We sell low-priced laundry goods to households and want a folding ironing board in the range, with an iron rest and a small second board for sleeves and cuffs.
One person sets it up, irons standing or seated, and puts it away in a cupboard after use.

1. Volume is 100,000 a year. This is a cheap product, so cost decides between solutions that otherwise do the job.
2. The ironing surface is at least 950 mm long and 270 mm wide, padded at least 4 mm thick, and narrows at one end so that garments can be drawn over it.
3. There are at least three working heights over a range of at least 100 mm, the highest between 700 and 860 mm. The top is level within 1° at each.
4. It carries 150 N over the legs at every height. A height must not let go when the board is lifted and moved.
5. 30 N pressed down 100 mm from the tip of the narrow end must not tip the board.
6. The rest holds a hot iron of 1.5 kg standing on its heel (about 110 x 80 mm), lets the heat out, and is out of the way in storage.
7. The sleeve board is at least 300 x 90 mm, stands on the main board and bears 30 N anywhere on its surface.
8. Folded, the main board fits a space of 1,300 x 400 x 80 mm. The sleeve board folds to 50 mm or less and may be stored separately.
9. The legs stay folded while the board is carried, and come free with a hand force of at most 40 N.
10. Total mass is at most 4.5 kg, both boards together.
11. It is used indoors among steam and damp washing. It must not leave rust on cloth or scratch hard floors.

## Design

**What the loads ask**

Three cases size the board: 150 N over the legs at the lowest height, where the legs lie flattest; 30 N near the tip of the nose, which tries to tip the board; and a 1.5 kg iron hanging out behind the heel. The nose case pulls against the mass limit, because only the board's own weight holds its far feet down.

**Crossed legs, pivoted a third of the way down**

Two separate U-shaped legs folding in from the ends would be simple, but they give one height. Two frames crossing in an X give several heights from one sliding joint, so I take the X.

The inner frame hinges under the top near the heel and stands on a foot bar at the nose side. The outer frame crosses it, stands on a like bar at the heel side, and its top run slides under the panel. The inner frame measures 292 mm above the pivot and 540 mm below, the outer 324 and 600 mm. These ratios are equal, so the top stays level as the legs spread.

Both frames are 19 x 0.9 mm tube of S355 steel. With 150 N right over the outer foot bar at the lowest height, the lever to the pivot is about 457 mm: 150 × 457 / 2 legs / 221 mm³ = 155 MPa. With the load over one leg, that leg may take it all, at 310 MPa. Plain S235 yields at 235 MPa and would need a 1.5 mm wall, 0.9 kg more; S355 yields at 355 MPa. A 16 mm tube of the same wall would reach 450 MPa. The rivet holes run across the legs, where bending stress is lowest.

**A top that takes screws and staples**

A steel mesh top would let steam through, but it needs a welded rim and welded brackets. A plywood panel needs only routing and drilling, and the cover staples straight to it.

At 12 mm thick, the nose sags about 4 mm under 30 N acting 372 mm beyond the outer frame's top run, with the inner run 330 mm behind that: 30 × 372² × 702 / (3 × 6,000 MPa × 42,200 mm⁴), taking 6 GPa for the plywood. A 9 mm panel would sag about 9 mm and save only 0.28 m² × 3 mm × 700 kg/m³ = 0.6 kg.

The covered top is 1,070 x 300 mm with 5 mm of foam. The cotton cover is drawn round the edge, turned 16 mm under and stapled. Legs and catch hang on M4 bolts in tee nuts, whose flanges lie flush under the foam. Lightly loaded clips take 9.5 mm screws.

**A catch that can't let the legs collapse**

The cheapest lock is a fixed row of notches under the top, but the tube drops out of its notch when the board is picked up. I use a sprung catch: a channel of 1.2 mm steel with four seats 40 mm apart, pressed up against the sliding tube. The seats put the top at about 780, 740, 695 and 640 mm.

At the lowest seat the top would sink 1.5 mm for each millimetre the tube slides, so 150 N drives the tube at the teeth with about 225 N. Each tooth is hooked by 25°, so this load draws the catch shut.

Between the seats the teeth have upright backs. Over ramps, a board lifted by its top would climb to the highest setting, because the hanging legs drive the tube that way with about 15 N. Against an upright back this push acts only 6.5 mm below the catch's shaft, and turns it open with 15 × 6.5 = 98 N mm. The spring shuts it with 10 × 34 = 340 N mm, less about 175 for the catch's own weight, which leaves 165 N mm; friction helps.

The spring has 8 coils of 1 mm wire and gives 0.72 N/mm × 14.2 mm = 10 N. It must stay this soft, because the last tooth keeps a ramp: as the legs unfold, only their weight drives the tube over it into the lowest seat. That margin is an estimate, still to be tested.

To raise or lower the board, the user lifts the top about 2 mm and squeezes a lever under the far rim. The lever's 6 mm rod is also the catch's shaft, and its grip keeps the hand away from the sliding tube.

**Guiding the top runs**

Two strip saddles hold the inner run with about 0.25 mm of play on the coated tube. Two bent-rod keepers, one each side of the catch, carry the outer run along its travel and stop it at the top. With 150 N over the foot bar at the lowest height, they also hold the top down with 150 × 255 / 450 = 85 N. With the load over one leg, one keeper may take it all: 85 × 374 / 4 / 50.3 mm³ = 158 MPa in its 8 mm rod. A 6 mm rod would reach about 370 MPa and bend for good. Three spring pins in the runs hold the top sideways to 0.3 mm each way. Folded, one outer leg snaps into a spring clip under the panel.

**The iron behind the heel**

A sheet tray would hold heat under the iron. One 5 mm wire, bent into a tray with a raised fence, lets it out. Three 3 mm rungs close the middle to gaps of 29 mm, so the iron's heel stands on them.

With 15 N at the tray's outer end, the lever to the front clip is 154 mm. That gives 94 MPa shared by both tails and 188 MPa if one takes it all. The tails slide in four clips, so the rest pushes in under the heel for storage.

**A sleeve stand locked by its own load**

Two 4 mm wire struts link the sleeve panel to two base tubes as a parallelogram. A diagonal stay would be one more piece to hook up. Instead the struts swing 28° past upright, until wires welded across them land on the base tubes. Pressing down then seats them harder, and plastic forks snap onto the raised struts. The stand sits loose on the main top. Its base tubes are 370 mm long and reach under the wide end; at 270 mm that end would overhang them by about 100 mm and tip under the load.

**Making it at 100,000 a year**

- **Panels:** routed and drilled from sheet in two set-ups, with rounded edges under the cloth.
- **Pads and covers:** pads die-cut, covers cut from the roll.
- **Frames:** draw bent at 48 mm radius, drilled in a jig, welded and powder coated.
- **Rods and wires:** bent on wire benders, then zinc plated, chromed or powder coated.
- **Saddles, clips and catch:** stamped in progressive dies. Bends stay clear of the holes.
- **Caps and strut clips:** injection moulded, with draft.
- **Bought:** rivets, nylon washers, spring pins, retainers, bolts, tee nuts, screws, staples and a warning label, which the model leaves out.

**Order of assembly**

1. Weld and coat the frames and drive in the pins. Nest the frames, add washers and rivets, and push on the caps.
2. Press the tee nuts into the panel, lay on foam and cover, and staple.
3. Lay the iron rest on the upturned panel, screw its clips over the tails, and screw on the leg clip.
4. Lay spring, catch and legs on the upturned panel. Bolt saddles, keepers and lever clips over them. Stick the warning label beside the lever.
5. Build the sleeve board separately and set it on top.

**Check against the brief**

1. Volume and cost: the processes suit 100,000 a year; not costed yet, which must be done before release.
2. Surface: met, 1,070 x 300 mm with 5 mm of foam.
3. Heights: met, four over 140 mm, the highest 780 mm. The two frames have equal ratios and like feet, so the top stays far inside 1° at each seat.
4. Load over the legs: met by calculation. On the centre line the legs reach 155 MPa. Over one leg, if that leg and one keeper take it all, they reach 310 of 355 MPa and 158 of 235 MPa. Keeping a lower height when lifted: met by calculation, 98 N mm to open the catch against 165 N mm to shut it; jolts on the way are to be tested.
5. Nose: met by estimate. Without the sleeve board it weighs about 54 N, centred some 205 mm behind the inner frame's foot bar: 54 × 205 / 320 = 35 N.
6. Iron: met for strength, 188 of 235 MPa at worst. Met for room, about 113 x 172 mm for the 110 x 80 mm heel, and for storage, as the rest pushes in by 119 mm. Heat near the cover is to be tested.
7. Sleeve board: met for size, 355 x 104 mm, and against tipping, with base tubes that reach under both ends. Strength isn't shown: bending of the struts and their stop wires, with 30 N at an edge, is still to be worked out.
8. Folded: met, about 1,170 x 396 x 69 mm. The sleeve board folds to about 42 mm.
9. Folded legs: estimated at 27 to 36 N to free; to be tested, as is whether the clip holds them while the board is carried.
10. Mass: **missed, 6.0 kg.** At 4.5 kg, with the same balance, the nose would tip at about 25 N. I don't cut the weight: the nose needs it, and so do the foot bars and keepers. I ask the buyer whether 6.0 kg will do.
11. Rust and floors: steel is coated or plated, the catch spring too, since a blackened one would rust, and the feet have soft plastic caps; to be tested.

Other weak spots remain. About 12 N sideways at the top overturns the empty board: 54 × 176 / 780, as the caps' rims stand 176 mm out. The 390 mm foot bars are as long as the cupboard allows; with a 340 mm bar at the heel side and bare legs at the nose side, 8 N would do it. A push test with an iron must show if 12 N is enough. It won't bear a person leaning on the heel at the lowest height; a label beside the lever warns against it. The top has no steam vents, the cover does not come off for washing, and painted tube slides on steel. If a wear test bares the tube, it needs zinc under the paint.

The buyer's answer on mass, the costing, the sleeve stand's strength and the tests named above hold up the release.

design.py (build123d, millimetres) builds the pieces and their assembly, and ends with product, the parts list, where each made piece names the folder of its shop programs. Its other words: bodies: what moves as one, the first standing still; joins: how the copies of a body hold; joints: a tree, each at 0 in the pose drawn; after: joints that move first; holds_by: the pair that keeps a setting, or hand, or load; loose: taken away before the rest moves; lifted: off the floor for this move; flexible: thin and springy; stops: copies that meet at the end of a range; loops: pins that close a linkage; springs: their two ends; order: each copy with the way it comes from, and how far; show: about six seconds of the product at work; set: formed after fitting; along: threaded on before the wire is fixed; bends: pressed aside as the other moves; carries: the load of its use; yearly: how many are made in a year; spec: the ratings, loads, sizes and flows of such a product; aside: pushed off its place meanwhile.

FILE: design.py
"""Folding X-leg ironing board with a sliding iron rest and a sleeve board."""
from math import acos, asin, cos, degrees, hypot, radians, sin, sqrt, tan

from build123d import *


# Tops: length, width, heel corner radius, length of the taper, nose radius
TOP = (1070, 300, 60, 380, 70)
SLEEVE = (355, 104, 46, 170, 35)
HEIGHT, HEEL_X = 780, -403  # x counts from the legs' pivot
PANEL, PAD, CLOTH = 12, 5, 0.5  # layers of both tops
EDGE_R = 4  # under the cloth, above and below
BOARD_INSET, RIM_R = 3.5, 3  # panel and pad share one outline inside the cover's; both edges of the panel are rounded
HEM = 16  # cloth turned under and stapled
STAPLE_INSET, TOP_STAPLES, SLEEVE_STAPLES = 12, 45, 17  # they miss the rest's tails and the lever
SCREW_D, SCREW_L, SCREW_HOLE, PILOT_D, PILOT_DEPTH = 3.9, 9.5, 4.3, 2.8, 9.2  # ISO 7049 ST3.9
BOLT_D, BOLT_L, BOLT_HOLE = 4, 12, 4.5  # ISO 7045 M4, into tee nuts: they carry legs and catch
NUT_H, NUT_FLANGE, NUT_T, NUT_BARREL = 8, 15, 1.1, 5.3  # tee nut M4 x 8
NUT_HOLE, NUT_SINK = 5.5, 16  # its flange lies flush under the pad
UNDER = HEIGHT - CLOTH - PAD - PANEL

# Legs; a lean counts from the upright, a half width to the tube's centre line
TUBE, BEND_R = 19, 48
LEG_WALL, WALL, BASE_WALL = 0.9, 0.7, 0.5  # of the two frames, of their bars, and of the sleeve board's tubes
PIVOT_Z, RIVET_D, RIVET_HEAD = 494, 5, (9, 2.5)
RIVET_GRIP, RIVET_HOLE, RIVET_BORE, RIVET_ROLL = 40, 5.4, 3.5, 1  # with room for the powder coat
WASHER_D, WASHER_BORE, WASHER_T = 10, 5.3, 1
INNER_LEAN, INNER_HALF, INNER_KNEE, INNER_SPLAY = 27.5, 85, 250, 3.5
OUTER_LEAN, OUTER_HALF, OUTER_KNEE, OUTER_SPLAY = 37, 105.6, 320, 6
FOLDED = 60.66  # the inner frame's swing until the frames meet
BAR_D, BAR_L = 25, 390  # with its caps, as long as the cupboard allows
COPE_STOP = 5  # a tube that is coped is sawn off so far short of its partner's axis
BRACE_D, BRACE_AT = 2.5, 472
CAP_WALL, CAP_DEPTH, CAP_R, CAP_DRAFT = 1.8, 19, 4, 1
CAP_FLOOR, CAP_RINGS, RING_R, CAP_GRIP = 3, (5, 11), 0.8, 0.3  # two rings grip the tube, so much under its bare diameter

# Straps: clear width, clear height, sheet, length, inside radius of the crown, screws
STRAP_FOOT, STRAP_CORNER = 7, 2  # metal beyond a screw
STRAP_BEND = 0.7  # inside radius at the feet, in thicknesses
SADDLE = (19.4, 19.4, 1.5, 34, 9, [(-20, 8), (20, 8)])
LEVER_CLIP = (6.4, 6.5, 1.2, 45, 2.5, [(-11, 0), (11, 0)])
REST_CLIP = (5.6, 5.9, 1, 14, 1.6, [(-10, 0), (10, 0)])

# Keepers: two rods with flattened ends, over which the outer frame's top run slides
KEEPER_D, KEEPER_R, KEEPER_SPAN, KEEPER_CLEAR, KEEPER_L, KEEPER_FLAT = 8, 8, 312, 19.6, 390, 16
RUN_DEPTH, KEEPER_Y, OVERTRAVEL = 9.7, 34, 5  # the frames' top runs under the panel

# Guide pins in the top runs hold the top sideways: one between the saddles, one beside each keeper
GUIDE_D, GUIDE_L, GUIDE_WALL, GUIDE_SUNK, GUIDE_PLAY = 4, 26, 0.8, 0.5, 0.3  # ISO 8752
GUIDE_LEAN = 27  # they swing evenly about the upright as the legs fold

# Height catch: a channel with hooked teeth, sprung up against the outer frame's top run; x counts from its shaft.
# Its four seats hold the top at about 780, 740, 695 and 640; the lever frees them once the top is lifted by 2.
CATCH_T, CATCH_W, CATCH_DEPTH, CATCH_TAIL, CATCH_END = 1.2, 32, 31, 46, 255
FIRST_SEAT, SEAT_PITCH, SEAT_R = 85, 40, 9.6  # a seat wraps the coated tube
HOOK, TOOTH_H = 25, 29
BACKS = [(27.5, 27.5)] * 3 + [(12, 44)]  # top and foot of each tooth's back, from its seat: upright, so that a lifted board keeps its height; the last is a ramp for unfolding
EAR, CRADLE, RELEASED = 8, 4, 12  # opened by this angle, the tail lies on the panel and the lever's grip on the hem
SPRING_X, SPRING_D, SPRING_WIRE, SPRING_COILS, SPRING_FREE = -34, 13, 1, 8, 47  # presses on the tail with 10 N, so that the unfolding legs ride over the last tooth by their own weight
POCKET_D, POCKET_DEPTH, BOSS_D, BOSS_H = 15, 3, 5, 2  # its seats in the panel and on the tail

# Release lever: the catch's shaft runs over the folded legs to a grip under the far rim, which is squeezed upward
LEVER_D, LEVER_R, LEVER_L, GRIP_L, GRIP_Y = 6, 6, 90, 55, (124, 146)

# Spring clip that snaps over the far outer leg when the legs are folded
SNAP_X, SNAP_T, SNAP_L, SNAP_R = -145, 0.8, 22, 4.8
SNAP_NECK, SNAP_LEAD, SNAP_FLARE, SNAP_CORNER = 5.5, 12, 35, 3  # screw and driver pass the neck
SNAP_SCREWS = [(-5.5, 0), (5.5, 0)]

# Iron rest; x counts from the heel
REST_D, REST_R, REST_OUT, REST_LEAN = 5, 7, 120, 13
TAIL_Y, TRAY_Y, FENCE_Y, TRAY_DROP, FENCE_H = 105, 86, 46, 17, 29
TRAY_IN, TAIL_HOOK, TAIL_DEPTH = 25, 18, 3.1
TAIL_SPRING = 3  # degrees: the free tails spread, and so rub in their clips
REST_CLIP_X = (45, 105)
RUNG_D, RUNG_L, RUNG_X = 3, 100, (-22, -54, -86)  # across the middle of the tray, for the iron's heel

# Sleeve board's stand
SLEEVE_X, BASE_X, BASE_D, BASE_L, BASE_Y = -314, -131, 16, 370, 45
STRUT_X, STRUT_D, STRUT_L, STRUT_Y, STRUT_R, STRUT_LEAN = (-180, -47), 4, 74, 30, 5, 28
STRUT_FOOT_R = 8  # the lower bends stand the base tubes off, so that their caps clear the clips' forks when folded
STRUT_HOLE, RETAINER_D, RETAINER_T, RETAINER_H = 4.5, 11.5, 0.2, 1.3  # push-on washers inside the base tubes
STOP_KNEE, STOP_CRANK, STOP_END = 33, 3.5, 49  # cranked ends: raised or folded, they lie on the base tubes

# Strut clip: a trough over the strut's top run, and a fork whose two pips snap behind the raised strut's far leg
CLIP_W, CLIP_L, CLIP_T, TROUGH, CLIP_SCREWS = 32, 52, 1.6, 4.4, [(9.5, -20), (-9.5, 20)]
FORK_FROM, FORK_H, FORK_GAP, FORK_DRAFT = 2.8, 19, 5, 0.5
PIP_AT, PIP_R, PIP_NECK = 15, 2.5, 2.6  # along the leg from its pivot; clear between the pips


def sind(angle):
    return sin(radians(angle))


def cosd(angle):
    return cos(radians(angle))


def tand(angle):
    return tan(radians(angle))


# Places that follow from the sizes
RUN_Z = UNDER - RUN_DEPTH
INNER_UP, OUTER_UP = (RUN_Z - PIVOT_Z) / cosd(INNER_LEAN), (RUN_Z - PIVOT_Z) / cosd(OUTER_LEAN)
HINGE_X, SEAT_X = -INNER_UP * sind(INNER_LEAN), OUTER_UP * sind(OUTER_LEAN)
SHAFT_X, SHAFT_DEPTH = SEAT_X - FIRST_SEAT, LEVER_CLIP[1] / 2
KEEPER_X = SEAT_X - TUBE / 2 - OVERTRAVEL + KEEPER_SPAN / 2 + 0.12  # the run stops against the bend at the post's foot
GUIDE_Y = KEEPER_Y - (KEEPER_D + GUIDE_D) / 2 - GUIDE_PLAY
INNER_GUIDES = [Location((0, 0, INNER_UP), (0, INNER_LEAN + GUIDE_LEAN, 0))]
OUTER_GUIDES = [Location((0, y, OUTER_UP), (0, -OUTER_LEAN - GUIDE_LEAN, 0)) for y in (-GUIDE_Y, GUIDE_Y)]
FOLDED_DROP = INNER_UP * cosd(INNER_LEAN + FOLDED)
FOLDED_X = HINGE_X + sqrt(INNER_UP**2 - FOLDED_DROP**2) + sqrt(OUTER_UP**2 - FOLDED_DROP**2)
SNAP_DEPTH = RUN_DEPTH + (FOLDED_X - SNAP_X + SNAP_L / 2) * FOLDED_DROP / OUTER_UP
SHAFT_H, RAIL_H = CATCH_DEPTH - SHAFT_DEPTH, CATCH_DEPTH - RUN_DEPTH - SEAT_R
SPRING_L = CATCH_DEPTH - CATCH_T + POCKET_DEPTH
LEVER_DROP = RELEASED + degrees(asin((CLOTH + LEVER_D / 2 - SHAFT_DEPTH) / LEVER_L))
SADDLE_Y, LEVER_CLIP_Y = (GUIDE_D + SADDLE[3]) / 2 + GUIDE_PLAY, (CATCH_W + LEVER_CLIP[3]) / 2 + GUIDE_PLAY
BAR_Z = BAR_D / 2 + CAP_WALL + CAP_DEPTH * tand(CAP_DRAFT)
INNER_DOWN, OUTER_DOWN = (PIVOT_Z - BAR_Z) / cosd(INNER_LEAN), (PIVOT_Z - BAR_Z) / cosd(OUTER_LEAN)
BRACE_HALF = OUTER_HALF + (BRACE_AT - OUTER_KNEE - BRACE_D / 2) * tand(OUTER_SPLAY) - TUBE / 2 / cosd(OUTER_SPLAY)
BASE_Z = HEIGHT + BASE_D / 2 + CAP_WALL + CAP_DEPTH * tand(CAP_DRAFT)
CLIP_Y = TAIL_Y - (REST_CLIP[0] - REST_D) / 2
TAIL_IN = REST_CLIP_X[1] + REST_CLIP[3] / 2 + REST_R - sqrt((REST_R - REST_D / 2)**2 - (REST_R + REST_D / 2 - REST_CLIP[0])**2)
RETAINER_Y = BASE_Y - sqrt((BASE_D / 2 - BASE_WALL)**2 - (RETAINER_D / 2)**2)
STRUT_TOP_X = [x - STRUT_L * sind(STRUT_LEAN) for x in STRUT_X]
STRUT_TOP_Z = BASE_Z + STRUT_L * cosd(STRUT_LEAN)
SLEEVE_UNDER = STRUT_TOP_Z + TROUGH / 2
STOP_OFF = STRUT_D + STOP_CRANK
STOP_AT = ((BASE_D + STRUT_D) / 2 + STOP_OFF * sind(STRUT_LEAN)) / cosd(STRUT_LEAN)  # its ends lie on the base tubes
PIP_OFF = sqrt((STRUT_D / 2 + PIP_R)**2 - (PIP_NECK / 2 + PIP_R)**2)  # the pips touch the raised leg
PIP_X, PIP_Z = PIP_AT * sind(STRUT_LEAN) - PIP_OFF * cosd(STRUT_LEAN), TROUGH / 2 + PIP_AT * cosd(STRUT_LEAN) + PIP_OFF * sind(STRUT_LEAN)


def screws_of(places, holes, sheet):
    return [(x + u, y + v, sheet) for x, y in places for u, v in holes]


# Screws and bolts as (x from the heel, y, sheet under the head)
REST_CLIPS = [(x, y) for x in REST_CLIP_X for y in (-CLIP_Y, CLIP_Y)]
KEEPERS = [(KEEPER_X - HEEL_X, y) for y in (-KEEPER_Y, KEEPER_Y)]
KEEPER_HOLES = [(s * (KEEPER_L - KEEPER_FLAT) / 2, 0) for s in (-1, 1)]
STRUT_CLIPS = [(x - SLEEVE_X, 0) for x in STRUT_TOP_X]
LEVER_CLIPS = [(SHAFT_X - HEEL_X, y) for y in (-LEVER_CLIP_Y, LEVER_CLIP_Y)]
POCKET_X = SHAFT_X + SPRING_X - HEEL_X
BOLTS = (screws_of([(HINGE_X - HEEL_X, 0)], [(u, s * (SADDLE_Y + v)) for s in (-1, 1) for u, v in SADDLE[5]], SADDLE[2])
         + screws_of(KEEPERS, KEEPER_HOLES, 0.4 * KEEPER_D) + screws_of(LEVER_CLIPS, LEVER_CLIP[5], LEVER_CLIP[2]))
TOP_SCREWS = (screws_of(REST_CLIPS, [(v, u) for u, v in REST_CLIP[5]], REST_CLIP[2])
              + screws_of([(SNAP_X - HEEL_X, OUTER_HALF)], SNAP_SCREWS, SNAP_T))
SLEEVE_SCREWS = screws_of(STRUT_CLIPS, [(u, -v) for u, v in CLIP_SCREWS], CLIP_T)

# Flanges of the catch, from the heel end: (x, height, corner radius)
SHAFT_R = LEVER_D / 2
EAR_H, TAIL_H = SHAFT_H - SHAFT_R + CRADLE, SHAFT_H + SHAFT_DEPTH / cosd(RELEASED) - CATCH_TAIL * tand(RELEASED)
CATCH_EDGE = [(-CATCH_TAIL, TAIL_H, 3), (-EAR, EAR_H, 3), (-SHAFT_R, EAR_H, 0.8), (-SHAFT_R, EAR_H - CRADLE, 2.5),
              (SHAFT_R, EAR_H - CRADLE, 2.5), (SHAFT_R, EAR_H, 0.8), (EAR, EAR_H, 3), (FIRST_SEAT - TUBE, RAIL_H, 6)]
for n, (back, foot) in enumerate(BACKS):  # one a height: a hook that the load draws shut, and a back
    seat = FIRST_SEAT + n * SEAT_PITCH
    root = seat + SEAT_R * tand(45 + HOOK / 2)
    CATCH_EDGE += [(root, RAIL_H, SEAT_R), (root - (TOOTH_H - RAIL_H) * tand(HOOK), TOOTH_H, 1.5),
                   (seat + back, TOOTH_H, 3), (seat + foot, RAIL_H, 6)]
CATCH_EDGE += [(CATCH_END, RAIL_H, 3)]


def both_sides(half):
    """The corners of a wire or tube from those of its half at -y."""
    return half + [(x, -y, z) for x, y, z in reversed(half)]


def leg_path(half, up, knee, down, splay):
    return both_sides([(0, -half - (down - knee) * tand(splay), -down), (0, -half, -knee), (0, -half, up)])


def keeper_path(end):
    post, r = (KEEPER_SPAN + KEEPER_D) / 2, KEEPER_D / 2
    return [(s * x, 0, z + r) for s in (-1, 1) for x, z in [(post, KEEPER_CLEAR), (post, 0), (end, 0)][::s]]


INNER_PATH = leg_path(INNER_HALF, INNER_UP, INNER_KNEE, INNER_DOWN - COPE_STOP, INNER_SPLAY)
OUTER_PATH = leg_path(OUTER_HALF, OUTER_UP, OUTER_KNEE, OUTER_DOWN - COPE_STOP, OUTER_SPLAY)
LEVER_PATH = [(0, -LEVER_CLIP_Y - LEVER_CLIP[3] / 2, 0), (0, GRIP_Y[0], 0), (-LEVER_L, GRIP_Y[0], 0), (-LEVER_L, GRIP_Y[1], 0), (GRIP_L - LEVER_L, GRIP_Y[1], 0)]
STRUT_PATH = both_sides([(0, -BASE_Y - BASE_D / 2, 0), (0, -STRUT_Y, 0), (0, -STRUT_Y, STRUT_L)])
STRUT_RADII = (STRUT_FOOT_R, STRUT_R, STRUT_R, STRUT_FOOT_R)
STOP_PATH = both_sides([(-STOP_CRANK, -STOP_END, 0), (-STOP_CRANK, -STOP_KNEE - STOP_CRANK, 0), (0, -STOP_KNEE, 0)])
SNAP_HALF = (TUBE + SNAP_T) / 2
SNAP_KNEE = SNAP_DEPTH + SNAP_HALF * tand(22.5)
SNAP_PATH = both_sides([
    (0, SNAP_NECK - SNAP_HALF - SNAP_LEAD * sind(SNAP_FLARE), SNAP_KNEE + SNAP_NECK + SNAP_LEAD * cosd(SNAP_FLARE)),
    (0, SNAP_NECK - SNAP_HALF, SNAP_KNEE + SNAP_NECK), (0, -SNAP_HALF, SNAP_KNEE), (0, -SNAP_HALF, SNAP_T / 2)])
TRAY_OUT = REST_OUT - TRAY_DROP * tand(REST_LEAN)
REST_PATH = both_sides([
    (TAIL_IN, TAIL_HOOK - TAIL_Y, 0), (TAIL_IN, -TAIL_Y, 0), (-REST_OUT, -TAIL_Y, 0), (-REST_OUT, -TRAY_Y, 0),
    (-TRAY_OUT, -TRAY_Y, -TRAY_DROP), (TRAY_IN, -TRAY_Y, -TRAY_DROP), (TRAY_IN, -FENCE_Y, -TRAY_DROP),
    (-TRAY_OUT, -FENCE_Y, -TRAY_DROP), (-TRAY_OUT - FENCE_H * tand(REST_LEAN), -FENCE_Y, FENCE_H - TRAY_DROP)])


def outline(top, inset=0):
    """Plan of a top, heel at the origin: round corners, straight sides, an arc to the round nose."""
    length, width, corner, taper, nose = top
    half, run = width / 2, taper - nose
    flank = (run**2 + half**2 - nose**2) / (2 * (half - nose))
    turn = degrees(asin(run / (flank - nose)))
    with BuildSketch() as plan:
        with BuildLine():
            for side in (-1, 1):
                heel = CenterArc((corner, side * (half - corner)), corner - inset, 180, -side * 90)
                bow = CenterArc((length - taper, side * (half - flank)), flank - inset, side * 90, -side * turn)
                Line(heel @ 1, bow @ 0)
            CenterArc((length - nose, 0), nose - inset, turn - 90, 180 - 2 * turn)
            Line((inset, corner - half), (inset, half - corner))
        make_face()
    return plan.sketch


def padded(top, inset):
    """The body of a covered top, less a layer of that thickness."""
    with BuildPart() as body:
        with BuildSketch(Plane.XY.offset(inset - CLOTH)):
            add(outline(top, inset))
        extrude(amount=PANEL + PAD + 2 * (CLOTH - inset))
        fillet(body.edges().filter_by(Plane.XY), EDGE_R + CLOTH - inset)
    return body.part


def bent(corners, radius, d, wall=0):
    with BuildPart() as stock:
        with BuildLine() as path:
            FilletPolyline(*corners, radius=radius)
        with BuildSketch(Plane(corners[0], z_dir=Vector(corners[1]) - Vector(corners[0]))):
            Circle(d / 2)
            if wall:
                Circle(d / 2 - wall, mode=Mode.SUBTRACT)
        sweep(path=path.wire())
    return stock.part


def straight(d, length, wall=0):
    """A length of tube or wire along y."""
    with BuildPart() as stock:
        with BuildSketch(Plane.XZ):
            Circle(d / 2)
            if wall:
                Circle(d / 2 - wall, mode=Mode.SUBTRACT)
        extrude(amount=length / 2, both=True)
    return stock.part


def board(top, screws):
    with BuildPart() as panel:
        extrude(outline(top, BOARD_INSET), PANEL, dir=(0, 0, 1))
        fillet(panel.edges().filter_by(Plane.XY), RIM_R)
        with Locations(*[(x, y) for x, y, _ in screws]):
            Cylinder(PILOT_D / 2, 2 * PILOT_DEPTH, mode=Mode.SUBTRACT)
    return panel.part


def make_panel():
    with BuildPart() as panel:
        add(board(TOP, TOP_SCREWS))
        with Locations(*[(x, y, PANEL) for x, y, _ in BOLTS]):
            CounterBoreHole(NUT_HOLE / 2, NUT_SINK / 2, NUT_T)
        with Locations((POCKET_X, 0)):
            Cylinder(POCKET_D / 2, 2 * POCKET_DEPTH, mode=Mode.SUBTRACT)
    return panel.part


def make_pad(top=TOP):
    # The taut cover squeezes the foam's edge out and down over the panel's rounded rim; here it lies as cut
    with BuildPart() as pad:
        extrude(outline(top, BOARD_INSET), PAD, dir=(0, 0, 1))
    return pad.part


def make_cover(top=TOP):
    # Cut flat, then drawn round the padded panel and pleated as it is stapled; here it comes ready formed
    with BuildPart() as cover:
        add(padded(top, 0))
        add(padded(top, CLOTH), mode=Mode.SUBTRACT)
        extrude(outline(top, HEM), 2 * CLOTH, both=True, mode=Mode.SUBTRACT)
    return cover.part


def make_sleeve_panel():
    return board(SLEEVE, SLEEVE_SCREWS)


def make_sleeve_pad():
    return make_pad(SLEEVE)


def make_sleeve_cover():
    return make_cover(SLEEVE)


def make_inner_frame():
    with BuildPart() as frame:
        add(bent(INNER_PATH, BEND_R, TUBE, LEG_WALL))
        with Locations(Plane.XZ):
            Hole(RIVET_HOLE / 2)
            with Locations((0, -INNER_DOWN)):
                Hole(BAR_D / 2)  # copes, as on the outer frame
        with Locations(*INNER_GUIDES):
            Cylinder(GUIDE_D / 2, 2 * TUBE, mode=Mode.SUBTRACT)
    return frame.part


def make_outer_frame():
    with BuildPart() as frame:
        add(bent(OUTER_PATH, BEND_R, TUBE, LEG_WALL))
        with Locations(Plane.XZ):
            Hole(RIVET_HOLE / 2)
            with Locations((0, -OUTER_DOWN)):
                Hole(BAR_D / 2)  # copes for the foot bar: hole-sawn, here drilled
        with Locations(*OUTER_GUIDES):
            Cylinder(GUIDE_D / 2, 2 * TUBE, mode=Mode.SUBTRACT)
    return frame.part


def make_foot_bar():
    return straight(BAR_D, BAR_L, WALL)


def make_brace():
    return straight(BRACE_D, 2 * BRACE_HALF)


def make_cap(tube):
    """The tube's end lies on z = 0."""
    bore, outside, slope = tube / 2, tube / 2 + CAP_WALL, tand(CAP_DRAFT)
    with BuildPart() as cap:
        with BuildSketch(Plane.XZ) as section:
            Polygon((0, -CAP_FLOOR), (outside - CAP_FLOOR * slope, -CAP_FLOOR), (outside + CAP_DEPTH * slope, CAP_DEPTH),
                    (bore + CAP_DEPTH * slope, CAP_DEPTH), (bore, 0), (0, 0), align=None)
            fillet(section.vertices().group_by(Axis.Y)[0].sort_by(Axis.X)[-1], CAP_R)
            with Locations(*[(bore - CAP_GRIP / 2 + RING_R, z) for z in CAP_RINGS]):
                Circle(RING_R)
        revolve(axis=Axis.Z)
    return cap.part


def make_bar_cap():
    return make_cap(BAR_D)


def make_base_cap():
    return make_cap(BASE_D)

def make_strap(strap, hole):
    """A bridge over a tube or wire that lies along y, feet on z = 0."""
    width, height, t, length, crown, screws = strap
    end, standing = screws[-1][0] + STRAP_FOOT, (Align.CENTER, Align.MIN)
    with BuildPart() as bridge:
        with BuildSketch(Plane.XZ) as section:
            Rectangle(2 * end, t, align=standing)
            Rectangle(width + 2 * t, height + t, align=standing)
            Rectangle(width, height, align=standing, mode=Mode.SUBTRACT)
            for level, radius in ((0, (STRAP_BEND + 1) * t), (t, STRAP_BEND * t), (height, crown), (height + t, crown + t)):
                fillet([v for v in section.vertices() if abs(v.Y - level) < 1e-4 and abs(v.X) < end - 1], radius)
        extrude(amount=length / 2, both=True)
        fillet(bridge.edges().filter_by(Axis.Z).filter_by(lambda edge: abs(edge.center().X) > end - 1), STRAP_CORNER)
        with Locations(*screws):
            Hole(hole / 2)
    return bridge.part


def make_saddle():
    return make_strap(SADDLE, BOLT_HOLE)


def make_keeper():
    """Its flattened ends lie on z = 0."""
    flat_from = KEEPER_L / 2 - KEEPER_FLAT
    round_to = flat_from - 1.2 * KEEPER_D
    with BuildPart() as keeper:
        add(bent(keeper_path(round_to), KEEPER_R, KEEPER_D))
        for s in (-1, 1):
            with BuildSketch(Plane.YZ.offset(s * round_to)):
                Circle(KEEPER_D / 2, align=(Align.CENTER, Align.MIN))
            with BuildSketch(Plane.YZ.offset(s * flat_from)) as flat:
                Rectangle(1.96 * KEEPER_D, 0.4 * KEEPER_D, align=(Align.CENTER, Align.MIN))
            loft()
            extrude(flat.sketch, s * KEEPER_FLAT)
        with Locations(*KEEPER_HOLES):
            Hole(BOLT_HOLE / 2)
    return keeper.part


def make_rest_clip():
    return make_strap(REST_CLIP, SCREW_HOLE)


def make_lever_clip():
    return make_strap(LEVER_CLIP, BOLT_HOLE)


def make_strut_clip():
    """Its plate lies on z = 0, the strut's top run along y."""
    with BuildPart() as clip:
        with BuildSketch():
            RectangleRounded(CLIP_W, CLIP_L, STRAP_CORNER)
        extrude(amount=CLIP_T)
        for width, mode in ((TROUGH + 2 * CLIP_T, Mode.ADD), (TROUGH, Mode.SUBTRACT)):
            with BuildSketch(Plane.XZ):
                SlotCenterToCenter(TROUGH, width, rotation=90)
                split(bisect_by=Plane.ZX)
            extrude(amount=CLIP_L / 2, both=True, mode=mode)
        with BuildSketch(), Locations((FORK_FROM, -STRUT_Y)):
            Rectangle(CLIP_W / 2 - FORK_FROM, FORK_GAP + 2 * CLIP_T, align=(Align.MIN, Align.CENTER))
        extrude(amount=FORK_H, taper=FORK_DRAFT)
        with BuildPart(mode=Mode.SUBTRACT):
            with BuildSketch(), Locations((CLIP_W / 2 - CLIP_T, -STRUT_Y)):
                RectangleRounded(CLIP_W / 2 - CLIP_T, FORK_GAP, CLIP_T / 2, align=(Align.MAX, Align.CENTER))
            extrude(amount=FORK_H, taper=FORK_DRAFT)
            with Locations(*[(PIP_X, s * (PIP_NECK / 2 + PIP_R) - STRUT_Y, PIP_Z) for s in (-1, 1)]):
                Sphere(PIP_R, mode=Mode.SUBTRACT)
        with Locations(*CLIP_SCREWS):
            Hole(SCREW_HOLE / 2)
    return clip.part


def make_catch():
    """Web on z = 0 and two like flanges, with the lever's cradle at x = 0."""
    with BuildPart() as catch:
        with BuildSketch(Plane.YZ.offset(-CATCH_TAIL)):
            RectangleRounded(CATCH_W, CATCH_W, 2 * CATCH_T, align=(Align.CENTER, Align.MIN))
            offset(amount=-CATCH_T, mode=Mode.SUBTRACT)
        extrude(amount=CATCH_TAIL + CATCH_END)
        with BuildSketch(Plane.XZ) as flange:
            Polygon((CATCH_END, 0), *[corner[:2] for corner in reversed(CATCH_EDGE)], (-CATCH_TAIL, 0), align=None)
            for x, z, radius in CATCH_EDGE:
                fillet(flange.vertices().sort_by_distance((x, z, 0))[0], radius)
        extrude(amount=CATCH_W, both=True, mode=Mode.INTERSECT)
        for level, mode in ((CATCH_T, Mode.ADD), (0, Mode.SUBTRACT)):
            with Locations((SPRING_X, 0, level + BOSS_H / 2)):
                Cone(BOSS_D / 2 + BOSS_H, BOSS_D / 2, BOSS_H, mode=mode)
        with Locations((FIRST_SEAT, 0)):
            Hole(BOLT_HOLE / 2)  # the die's pilot, and a hole to hang it by
    return catch.part


def make_lever():
    return bent(LEVER_PATH, LEVER_R, LEVER_D)


def make_catch_spring():
    """Compression spring, at its fitted length."""
    with BuildPart() as spring:
        Cylinder(SPRING_D / 2, SPRING_L, align=(Align.CENTER, Align.CENTER, Align.MIN))
        Hole(SPRING_D / 2 - SPRING_WIRE)
    return spring.part


def make_leg_clip():
    with BuildPart() as clip:
        with BuildLine() as path:
            FilletPolyline(*SNAP_PATH, radius=SNAP_R + SNAP_T / 2)
        with BuildSketch(Plane(SNAP_PATH[0], x_dir=(1, 0, 0), z_dir=Vector(SNAP_PATH[1]) - Vector(SNAP_PATH[0]))):
            Rectangle(SNAP_L, SNAP_T)
        sweep(path=path.wire())
        fillet(clip.edges().filter_by(lambda edge: edge.length < 2 * SNAP_T).sort_by(Axis.Z)[-4:], SNAP_CORNER)
        with Locations(*SNAP_SCREWS):
            Cylinder(SCREW_HOLE / 2, 4 * SNAP_T, mode=Mode.SUBTRACT)
    return clip.part


def make_iron_rest():
    """As it sits in its clips."""
    return bent(REST_PATH, REST_R, REST_D)


def make_rung():
    return straight(RUNG_D, RUNG_L)


def make_base_tube():
    with BuildPart() as tube:
        add(straight(BASE_D, BASE_L, BASE_WALL), rotation=(0, 0, 90))
        with Locations(Plane.XZ), Locations(*[(x - BASE_X, 0) for x in STRUT_X]):
            Hole(STRUT_HOLE / 2)
    return tube.part


def make_strut():
    """Its ends pass through both walls of the base tubes, and end flush."""
    return bent(STRUT_PATH, STRUT_RADII, STRUT_D)


def make_stop_wire():
    return bent(STOP_PATH, STRUT_R, STRUT_D)


def make_rivet():
    """Semi-tubular, as set: its hollow tip is rolled over, which neither crushes the tubes nor locks the pivot."""
    r, head, high = RIVET_D / 2, RIVET_HEAD[0] / 2, RIVET_HEAD[1]
    with BuildPart() as rivet:
        with BuildSketch(Plane.XZ):
            with BuildLine():
                Polyline((head, 0), (r, 0), (r, -RIVET_GRIP), (r + 1.5 * RIVET_ROLL, -RIVET_GRIP))
                ThreePointArc((r + 1.5 * RIVET_ROLL, -RIVET_GRIP), (r + RIVET_ROLL / 2, -RIVET_GRIP - RIVET_ROLL), (RIVET_BORE / 2, -RIVET_GRIP))
                Polyline((RIVET_BORE / 2, -RIVET_GRIP), (RIVET_BORE / 2, 2 - RIVET_GRIP), (0, 2 - RIVET_GRIP), (0, high))
                TangentArc((0, high), (head, 0), tangent=(1, 0))
            make_face()
        revolve(axis=Axis.Z)
    return rivet.part


def make_washer():
    with BuildPart() as washer:
        Cylinder(WASHER_D / 2, WASHER_T, align=(Align.CENTER, Align.CENTER, Align.MIN))
        Hole(WASHER_BORE / 2)
    return washer.part


def make_screw():
    r = SCREW_D / 2
    with BuildPart() as screw:
        with BuildSketch(Plane.XZ):
            Polygon((0, -SCREW_L), (0.4, -SCREW_L), (r, 3.1 - SCREW_L), (r, 0), (3.7, 0), (3.7, 1.9), (2.45, 3.2), (0, 3.2), align=None)
        revolve(axis=Axis.Z)
    return screw.part


def make_bolt():
    with BuildPart() as bolt:
        with BuildSketch(Plane.XZ):
            Polygon((0, -BOLT_L), (1.55, -BOLT_L), (BOLT_D / 2, 0.5 - BOLT_L), (BOLT_D / 2, 0), (4, 0), (4, 1.4), (2.45, 3.1), (0, 3.1), align=None)
        revolve(axis=Axis.Z)
    return bolt.part


def make_tee_nut():
    # Its flange lies on z = 0; the four prongs that bite into the wood are left off
    with BuildPart() as nut:
        with Locations((0, 0, NUT_T)):
            Cylinder(NUT_FLANGE / 2, NUT_T, align=(Align.CENTER, Align.CENTER, Align.MAX))
            Cylinder(NUT_BARREL / 2, NUT_H, align=(Align.CENTER, Align.CENTER, Align.MAX))
        Hole(BOLT_D / 2)
    return nut.part


def make_guide_pin():
    """As driven, about the tube's axis."""
    with BuildPart() as pin:
        with Locations((0, 0, TUBE / 2 - GUIDE_SUNK - GUIDE_L / 2)):
            Cylinder(GUIDE_D / 2, GUIDE_L)
        Hole(GUIDE_D / 2 - GUIDE_WALL)
    return pin.part


def make_retainer():
    """Its rim lies on z = 0. A forked mandrel holds it in the base tube while the strut is pushed through."""
    r, rim = STRUT_D / 2, RETAINER_D / 2
    with BuildPart() as retainer:
        with BuildSketch(Plane.XZ):
            Polygon((rim, 0), (rim, RETAINER_T), (2 * r, RETAINER_T), (r, RETAINER_H), (r, RETAINER_H - RETAINER_T), (2 * r, 0), align=None)
        revolve(axis=Axis.Z)
    return retainer.part


def make_staple():
    crown, leg, thick, wide = 12.8, 8, 0.65, 0.95  # type 80
    with BuildPart() as staple:
        with BuildSketch(Plane.XZ):
            with Locations((0, thick)):
                Rectangle(crown, leg, align=(Align.CENTER, Align.MAX))
            Rectangle(crown - 2 * thick, leg, align=(Align.CENTER, Align.MAX), mode=Mode.SUBTRACT)
        extrude(amount=wide / 2, both=True)
    return staple.part


def below(x, y, depth=0, turn=0):
    """A place on a panel's underside, z pointing down."""
    return Pos(x, y, -depth) * Rot(0, 0, turn) * Rot(180, 0, 0)


def staple_places(top, count):
    rim = outline(top, STAPLE_INSET).wire()
    start = rim.param_at_point((top[0] - STAPLE_INSET, 0, 0))
    steps = [(start + k / count) % 1 for k in range(count)]
    return [below((rim @ u).X, (rim @ u).Y, CLOTH, Vector(1, 0).get_signed_angle(rim % u, Vector(0, 0, 1))) for u in steps]


def copies(name, first, last):
    return [f"{name}-{n}" for n in range(first, last + 1)]


if __name__ == "__main__":
    top, sleeve = Pos(HEEL_X, 0, UNDER), Pos(SLEEVE_X, 0, SLEEVE_UNDER)
    inner, outer = Location((0, 0, PIVOT_Z), (0, -INNER_LEAN, 0)), Location((0, 0, PIVOT_Z), (0, OUTER_LEAN, 0))
    struts = [Location((x, 0, BASE_Z), (0, -STRUT_LEAN, 0)) for x in STRUT_X]
    middle, sides = (INNER_HALF + OUTER_HALF) / 2, (-1, 1)
    screw, staple, keeper, rest_clip, strut_clip = make_screw(), make_staple(), make_keeper(), make_rest_clip(), make_strut_clip()
    foot_bar, bar_cap, base_cap, rivet, washer = make_foot_bar(), make_bar_cap(), make_base_cap(), make_rivet(), make_washer()
    feet = ((inner, INNER_DOWN), (outer, OUTER_DOWN))
    saddle, base_tube, strut, stop_wire = make_saddle(), make_base_tube(), make_strut(), make_stop_wire()
    bolt, tee_nut, guide_pin, lever_clip, rung, retainer = make_bolt(), make_tee_nut(), make_guide_pin(), make_lever_clip(), make_rung(), make_retainer()
    assembly = Compound(children=[
        top * make_panel(),  # Panel-1
        top * Pos(0, 0, PANEL) * make_pad(),  # Pad-1
        top * make_cover(),  # Cover-1
        *[top * place * staple for place in staple_places(TOP, TOP_STAPLES)],  # Staple
        *[top * below(HINGE_X - HEEL_X, s * SADDLE_Y, turn=90 + s * 90) * saddle for s in sides],  # Saddle
        *[top * below(x, y) * keeper for x, y in KEEPERS],  # Keeper
        Pos(SHAFT_X, 0, UNDER - CATCH_DEPTH) * make_catch(),  # Catch-1
        Location((SHAFT_X, 0, UNDER - SHAFT_DEPTH), (0, -LEVER_DROP, 0)) * make_lever(),  # Lever-1
        *[top * below(x, y) * lever_clip for x, y in LEVER_CLIPS],  # Lever clip
        top * Pos(POCKET_X, 0, POCKET_DEPTH - SPRING_L) * make_catch_spring(),  # Catch spring-1
        *[top * Pos(x, y, PANEL - NUT_T) * tee_nut for x, y, _ in BOLTS],  # Tee nut
        *[top * below(*place) * bolt for place in BOLTS],  # Bolt
        top * below(SNAP_X - HEEL_X, OUTER_HALF) * make_leg_clip(),  # Leg clip-1
        *[top * below(x, y, turn=90) * rest_clip for x, y in REST_CLIPS],  # Rest clip
        *[top * below(*place) * screw for place in TOP_SCREWS],  # Screw
        top * Pos(0, 0, -TAIL_DEPTH) * make_iron_rest(),  # Iron rest-1
        *[top * Pos(x, 0, (REST_D + RUNG_D) / 2 - TAIL_DEPTH - TRAY_DROP) * rung for x in RUNG_X],  # Rung
        inner * make_inner_frame(),  # Inner frame-1
        outer * make_outer_frame(),  # Outer frame-1
        *[frame * Pos(0, 0, -down) * foot_bar for frame, down in feet],  # Foot bar
        outer * Pos(0, 0, -BRACE_AT) * make_brace(),  # Brace-1
        *[frame * Location((0, s * BAR_L / 2, -down), (s * 90, 0, 0)) * bar_cap for frame, down in feet for s in sides],  # Bar cap
        *[Location((0, s * (middle + RIVET_GRIP / 2), PIVOT_Z), (-s * 90, 0, 0)) * rivet for s in sides],  # Rivet
        *[frame * place * guide_pin for frame, places in ((inner, INNER_GUIDES), (outer, OUTER_GUIDES)) for place in places],  # Guide pin
        *[Location((0, s * (OUTER_HALF - TUBE / 2 - WASHER_T), PIVOT_Z), (-s * 90, 0, 0)) * washer for s in sides],  # Washer
        *[Pos(BASE_X, s * BASE_Y, BASE_Z) * base_tube for s in sides],  # Base tube
        *[Location((BASE_X + e * BASE_L / 2, s * BASE_Y, BASE_Z), (0, -e * 90, 0)) * base_cap for s in sides for e in sides],  # Base cap
        *[place * strut for place in struts],  # Strut
        *[place * Pos(-STRUT_D, 0, STOP_AT) * stop_wire for place in struts],  # Stop wire
        *[Location((x, s * RETAINER_Y, BASE_Z), (-s * 90, 0, 0)) * retainer for s in sides for x in STRUT_X],  # Retainer
        sleeve * make_sleeve_panel(),  # Sleeve panel-1
        sleeve * Pos(0, 0, PANEL) * make_sleeve_pad(),  # Sleeve pad-1
        sleeve * make_sleeve_cover(),  # Sleeve cover-1
        *[sleeve * place * staple for place in staple_places(SLEEVE, SLEEVE_STAPLES)],  # Staple
        *[sleeve * below(x, y) * strut_clip for x, y in STRUT_CLIPS],  # Strut clip
        *[sleeve * below(*place) * screw for place in SLEEVE_SCREWS],  # Screw
    ])

STEEL, STRIP, WHITE, COTTON = "mild steel S235", "steel DC01", "#eceef5 paint", "#e4edfb fabric"
MADE = {
    "Panel": ("plywood", "plywood"), "Pad": ("foam", "white foam"), "Cover": ("fabric", COTTON),
    "Sleeve panel": ("plywood", "plywood"), "Sleeve pad": ("foam", "white foam"), "Sleeve cover": ("fabric", COTTON),
    "Iron rest": (STEEL, "chrome"), "Rung": (STEEL, "chrome"), "Keeper": (STEEL, "zinc steel"), "Lever": (STEEL, "zinc steel"),
    "Catch spring": ("spring steel", "zinc steel"), "Leg clip": ("spring steel", WHITE), "Strut clip": ("acetal (POM)", "white plastic"),
    **{name: (STRIP, "zinc steel") for name in ("Saddle", "Catch", "Lever clip", "Rest clip")},
    **{name: ("steel S355", WHITE) for name in ("Inner frame", "Outer frame")},
    **{name: (STEEL, WHITE) for name in ("Foot bar", "Brace", "Base tube", "Strut", "Stop wire")},
    **{name: ("LDPE", "white plastic") for name in ("Bar cap", "Base cap")},
}
UP, DOWN, ACROSS = [0, 0, 1], [0, 0, -1], [0, 1, 0]
INNER_FEET, OUTER_FEET = [sind(INNER_LEAN), 0, -cosd(INNER_LEAN)], [-sind(OUTER_LEAN), 0, -cosd(OUTER_LEAN)]
top_staples, sleeve_staples = copies("Staple", 1, TOP_STAPLES), copies("Staple", TOP_STAPLES + 1, TOP_STAPLES + SLEEVE_STAPLES)


def swing(travel):
    """Degrees that the inner frame swings while the outer frame's top run slides so far toward the nose."""
    spread = SEAT_X + travel - HINGE_X
    return 90 - INNER_LEAN - degrees(acos((INNER_UP**2 + spread**2 - OUTER_UP**2) / (2 * INNER_UP * spread)))


# Ends of travel
HIGHEST, UNHOOKED = swing(-OVERTRAVEL), swing(1 - OVERTRAVEL)

REST_IN = TRAY_OUT + EDGE_R + CLOTH + (TRAY_DROP + TAIL_DEPTH + EDGE_R) * tand(REST_LEAN) - (EDGE_R + CLOTH + REST_D / 2) / cosd(REST_LEAN)
SLEEVE_FLAT = 2 * (STRUT_LEAN + degrees(asin(STOP_OFF / hypot(STOP_OFF, STOP_AT))))


def put(names, way, travel):
    return {"put": names, "from": way, "travel": travel}


product = {
    "name": "Folding ironing board with iron rest and sleeve board",
    "yearly": 100000,

    "pieces": {
        **{name: {"folder": name.lower().replace(" ", "_"), "material": material, "finish": finish, "flexible": name in ("Leg clip", "Strut clip")}
           for name, (material, finish) in MADE.items()},
        "Rivet": {"bought": f"semi-tubular steel rivet {RIVET_D} x {RIVET_GRIP + 3}, round head", "material": "zinc steel", "finish": WHITE, "grams": 7, "set": True},
        "Washer": {"bought": f"NYLON M{RIVET_D}"},
        "Screw": {"bought": f"TAPPING {SCREW_D}x{SCREW_L}"},
        "Bolt": {"bought": f"ISO7045 M{BOLT_D}x{BOLT_L}"},
        "Tee nut": {"bought": "tee nut M4 x 8, four prongs, steel", "material": "mild steel", "finish": "zinc steel", "grams": 2,
                    "threads": [{"male": False, "d": BOLT_D, "pitch": 0.7, "from": [0, 0, NUT_T - NUT_H], "to": [0, 0, NUT_T]}]},
        "Guide pin": {"bought": f"slotted spring pin ISO 8752 {GUIDE_D} x {GUIDE_L}, heavy duty", "material": "spring steel", "finish": "zinc steel", "grams": 1.6},
        "Retainer": {"bought": f"push-on retaining clip for a {STRUT_D} mm shaft, toothed washer", "material": "spring steel", "finish": "zinc steel", "grams": 0.15},
        "Staple": {"bought": "staple 80/8, crown 12.8 x leg 8, upholstery", "material": "zinc steel", "finish": "zinc steel", "grams": 0.13},
    },
    "bodies": {
        "top": ["Panel-1"],
        "inner legs": ["Inner frame-1", "Foot bar-1", "Guide pin-1", *copies("Bar cap", 1, 2)],
        "outer legs": ["Outer frame-1", "Foot bar-2", "Brace-1", *copies("Guide pin", 2, 3), *copies("Bar cap", 3, 4), *copies("Rivet", 1, 2), *copies("Washer", 1, 2)],
        "catch": ["Catch-1", "Lever-1"],
        "rest": ["Iron rest-1", *copies("Rung", 1, 3)],
        "near base": ["Base tube-1", *copies("Base cap", 1, 2)],
        "far base": ["Base tube-2", *copies("Base cap", 3, 4)],
        "heel strut": ["Strut-1", "Stop wire-1", "Retainer-1", "Retainer-3"],
        "nose strut": ["Strut-2", "Stop wire-2", "Retainer-2", "Retainer-4"],
        "sleeve top": ["Sleeve panel-1", "Sleeve pad-1", "Sleeve cover-1", *sleeve_staples, *copies("Strut clip", 1, 2), *copies("Screw", 11, 14)],
    },
    "joins": [
        ["Foot bar-1", "Inner frame-1", "weld"], ["Foot bar-2", "Outer frame-1", "weld"], ["Lever-1", "Catch-1", "weld"],  # TIG
        ["Brace-1", "Outer frame-1", "weld"], *[[f"Stop wire-{n}", f"Strut-{n}", "weld"] for n in (1, 2)],  # resistance welds
        *[[name, "Iron rest-1", "weld"] for name in copies("Rung", 1, 3)],
        ["Guide pin-1", "Inner frame-1", "press"], *[[f"Guide pin-{n}", "Outer frame-1", "press"] for n in (2, 3)],
        *[[f"Retainer-{n}", f"Strut-{2 - n % 2}", "clamp"] for n in range(1, 5)],
        *[[f"Bar cap-{n}", f"Foot bar-{(n + 1) // 2}", "press"] for n in range(1, 5)],
        *[[f"Base cap-{n}", f"Base tube-{(n + 1) // 2}", "press"] for n in range(1, 5)],
    ],
    "joints": [
        # Every change of height needs the catch opened; only from folded does the tube ride over the last tooth by itself
        {"name": "legs", "type": "hinge", "on": "top", "moves": "inner legs", "at": [HINGE_X, 0, RUN_Z], "axis": [0, -1, 0],
         "range": [HIGHEST, FOLDED], "after": {"catch": RELEASED}, "lifted": True, "holds_by": ["Leg clip-1", "Outer frame-1"]},
        {"name": "scissor", "type": "hinge", "on": "inner legs", "moves": "outer legs", "at": [0, 0, PIVOT_Z], "axis": ACROSS,
         "holds_by": ["Catch-1", "Outer frame-1"]},
        # With the legs folded the catch goes half a degree past 0, until its last tooth lies on the panel
        {"name": "catch", "type": "hinge", "on": "top", "moves": "catch", "at": [SHAFT_X, 0, UNDER - SHAFT_DEPTH], "axis": ACROSS,
         "range": [0, RELEASED], "after": {"legs": UNHOOKED}},
        {"name": "rest", "type": "slide", "on": "top", "moves": "rest", "at": [HEEL_X, 0, UNDER], "axis": [1, 0, 0], "range": [0, REST_IN],
         "holds_by": ["Iron rest-1", "Rest clip-3"]},  # the tails are the spring; the clips are rigid
        {"name": "sleeve off", "type": "slide", "on": "top", "moves": "near base", "at": [BASE_X, 0, HEIGHT], "axis": UP, "range": [0, 100], "loose": True},
        {"name": "sleeve", "type": "hinge", "on": "near base", "moves": "heel strut", "at": [STRUT_X[0], 0, BASE_Z], "axis": ACROSS,
         "range": [0, SLEEVE_FLAT], "holds_by": ["Strut clip-1", "Strut-1"]},
        {"name": "nose strut", "type": "hinge", "on": "near base", "moves": "nose strut", "at": [STRUT_X[1], 0, BASE_Z], "axis": ACROSS},
        {"name": "far base", "type": "hinge", "on": "heel strut", "moves": "far base", "at": [STRUT_X[0], 0, BASE_Z], "axis": ACROSS},
        {"name": "sleeve top", "type": "hinge", "on": "heel strut", "moves": "sleeve top", "at": [STRUT_TOP_X[0], 0, STRUT_TOP_Z], "axis": ACROSS},
    ],
    "loops": [
        {"between": ["top", "outer legs"], "type": "slot", "at": [SEAT_X, 0, RUN_Z], "axis": ACROSS, "along": [1, 0, 0]},
        {"between": ["far base", "nose strut"], "at": [STRUT_X[1], 0, BASE_Z], "axis": ACROSS},
        {"between": ["sleeve top", "nose strut"], "at": [STRUT_TOP_X[1], 0, STRUT_TOP_Z], "axis": ACROSS},
    ],
    "bends": [["Leg clip-1", "Outer frame-1"], *[[f"Strut clip-{n}", f"Strut-{n}"] for n in (1, 2)]],
    "springs": [{"copy": "Catch spring-1", "from": ["top", [SHAFT_X + SPRING_X, 0, UNDER + POCKET_DEPTH]],
                 "to": ["catch", [SHAFT_X + SPRING_X, 0, UNDER + POCKET_DEPTH - SPRING_L]]}],
    "stops": [
        {"joint": "legs", "at": HIGHEST, "between": ["Outer frame-1", "Keeper-1"]},
        {"joint": "legs", "at": FOLDED, "between": ["Inner frame-1", "Outer frame-1"]},
        {"joint": "catch", "at": 0, "between": ["Catch-1", "Outer frame-1"]},
        {"joint": "catch", "at": RELEASED, "between": ["Catch-1", "Panel-1"]},
        {"joint": "rest", "at": 0, "between": ["Iron rest-1", "Rest clip-3"]},
        {"joint": "rest", "at": REST_IN, "between": ["Iron rest-1", "Cover-1"]},
        {"joint": "sleeve", "at": 0, "between": ["Stop wire-1", "Base tube-1"]},
        {"joint": "sleeve", "at": SLEEVE_FLAT, "between": ["Stop wire-1", "Base tube-1"]},
    ],
    "order": [
        {"group": "inner", "steps": [{"put": ["Inner frame-1"]}, put(["Foot bar-1"], INNER_FEET, 40),
                                     put(["Guide pin-1"], [-sind(GUIDE_LEAN), 0, -cosd(GUIDE_LEAN)], 30)]},
        {"group": "outer", "steps": [{"put": ["Outer frame-1"]}, put(["Foot bar-2"], OUTER_FEET, 40), put(["Brace-1"], [-cosd(OUTER_LEAN), 0, sind(OUTER_LEAN)], 30),
                                     put(copies("Guide pin", 2, 3), [sind(GUIDE_LEAN), 0, -cosd(GUIDE_LEAN)], 30)]},
        {"group": "legs", "steps": [
            {"put": ["@outer"]}, put(["@inner"], INNER_FEET, 350), put(copies("Washer", 1, 2), [1, 0, 0], 40),
            put(["Rivet-1"], [0, -1, 0], 50), put(["Rivet-2"], ACROSS, 50),
            put(["Bar cap-1", "Bar cap-3"], [0, -1, 0], 30), put(["Bar cap-2", "Bar cap-4"], ACROSS, 30)]},
        *[{"group": f"strut {n}", "steps": [{"put": [f"Strut-{n}"]}, put([f"Stop wire-{n}"], [-1, 0, 0], 30)]} for n in (1, 2)],
        *[{"group": f"base {n}", "steps": [{"put": [f"Base tube-{n}"]}, put([f"Retainer-{2 * n - 1}"], [-1, 0, 0], 150), put([f"Retainer-{2 * n}"], [1, 0, 0], 110)]}
          for n in (1, 2)],
        {"group": "sleeve board", "steps": [
            {"put": ["Sleeve panel-1"]}, put(["Sleeve pad-1"], UP, 30), put(["Sleeve cover-1"], UP, 50), put(sleeve_staples, DOWN, 20),
            put(["@strut 1"], DOWN, 30), put(["@strut 2"], DOWN, 30), put(copies("Strut clip", 1, 2), [sind(STRUT_LEAN), 0, -cosd(STRUT_LEAN)], 30),
            put(copies("Screw", 11, 14), DOWN, 20), put(["@base 1"], [0, -1, 0], 40), put(["@base 2"], ACROSS, 40),
            put(["Base cap-1", "Base cap-3"], [-1, 0, 0], 30), put(["Base cap-2", "Base cap-4"], [1, 0, 0], 30)]},
        {"group": "catch", "steps": [{"put": ["Catch-1"]}, put(["Lever-1"], UP, 30)]},
        {"group": "rest", "steps": [{"put": ["Iron rest-1"]}, put(copies("Rung", 1, 3), UP, 40)]},
        {"put": ["Panel-1"]}, put(copies("Tee nut", 1, len(BOLTS)), UP, 20), put(["Pad-1"], UP, 30), put(["Cover-1"], UP, 50), put(top_staples, DOWN, 20),
        put(["@rest"], DOWN, 40), put([*copies("Rest clip", 1, 4), "Leg clip-1"], DOWN, 12), put(copies("Screw", 1, 10), DOWN, 65),
        put(["Catch spring-1"], DOWN, 40), put(["@catch"], DOWN, 40),
        {"put": ["@legs"], "path": [[CATCH_END - FIRST_SEAT + TUBE, 0, 0], [0, 0, -80]], "aside": {name: [OVERTRAVEL, 0, -25] for name in ("Catch-1", "Lever-1")}},
        put([*copies("Saddle", 1, 2), *copies("Keeper", 1, 2), *copies("Lever clip", 1, 2)], DOWN, 30), put(copies("Bolt", 1, len(BOLTS)), DOWN, 30),
        put(["@sleeve board"], UP, 50),
    ],
    "show": [
        {"move": {"sleeve": SLEEVE_FLAT, "rest": REST_IN, "legs": UNHOOKED}, "seconds": 1}, {"move": {"catch": RELEASED, "sleeve off": 100}, "seconds": 0.5},
        {"move": {"legs": FOLDED}, "seconds": 1.5}, {"move": {"legs": UNHOOKED}, "seconds": 1.5},
        {"move": {"catch": 0, "sleeve off": 0}, "seconds": 0.5}, {"move": {"sleeve": 0, "rest": 0, "legs": 0}, "seconds": 1},
    ],
    # 150 N holds over the legs, 30 N anywhere on the sleeve board. At full height the nose bears 35 N at 100 from its tip, 27 N on the tip.
    "carries": [{"on": ["Cover-1"], "newtons": 150}, {"on": ["Iron rest-1"], "newtons": 15}, {"on": ["Sleeve cover-1"], "newtons": 30}],
    "spec": {"size": [TOP[0] + REST_D / 2 - min(x for x, _, _ in REST_PATH), BAR_L + 2 * CAP_FLOOR, SLEEVE_UNDER + HEIGHT - UNDER],
             "grams": 6050,
             "loads": [{"on": "Cover-1", "newtons": 30, "way": DOWN, "at": [HEEL_X + TOP[0] - 100, 0, HEIGHT]}]},  # iron and hand on the nose
}
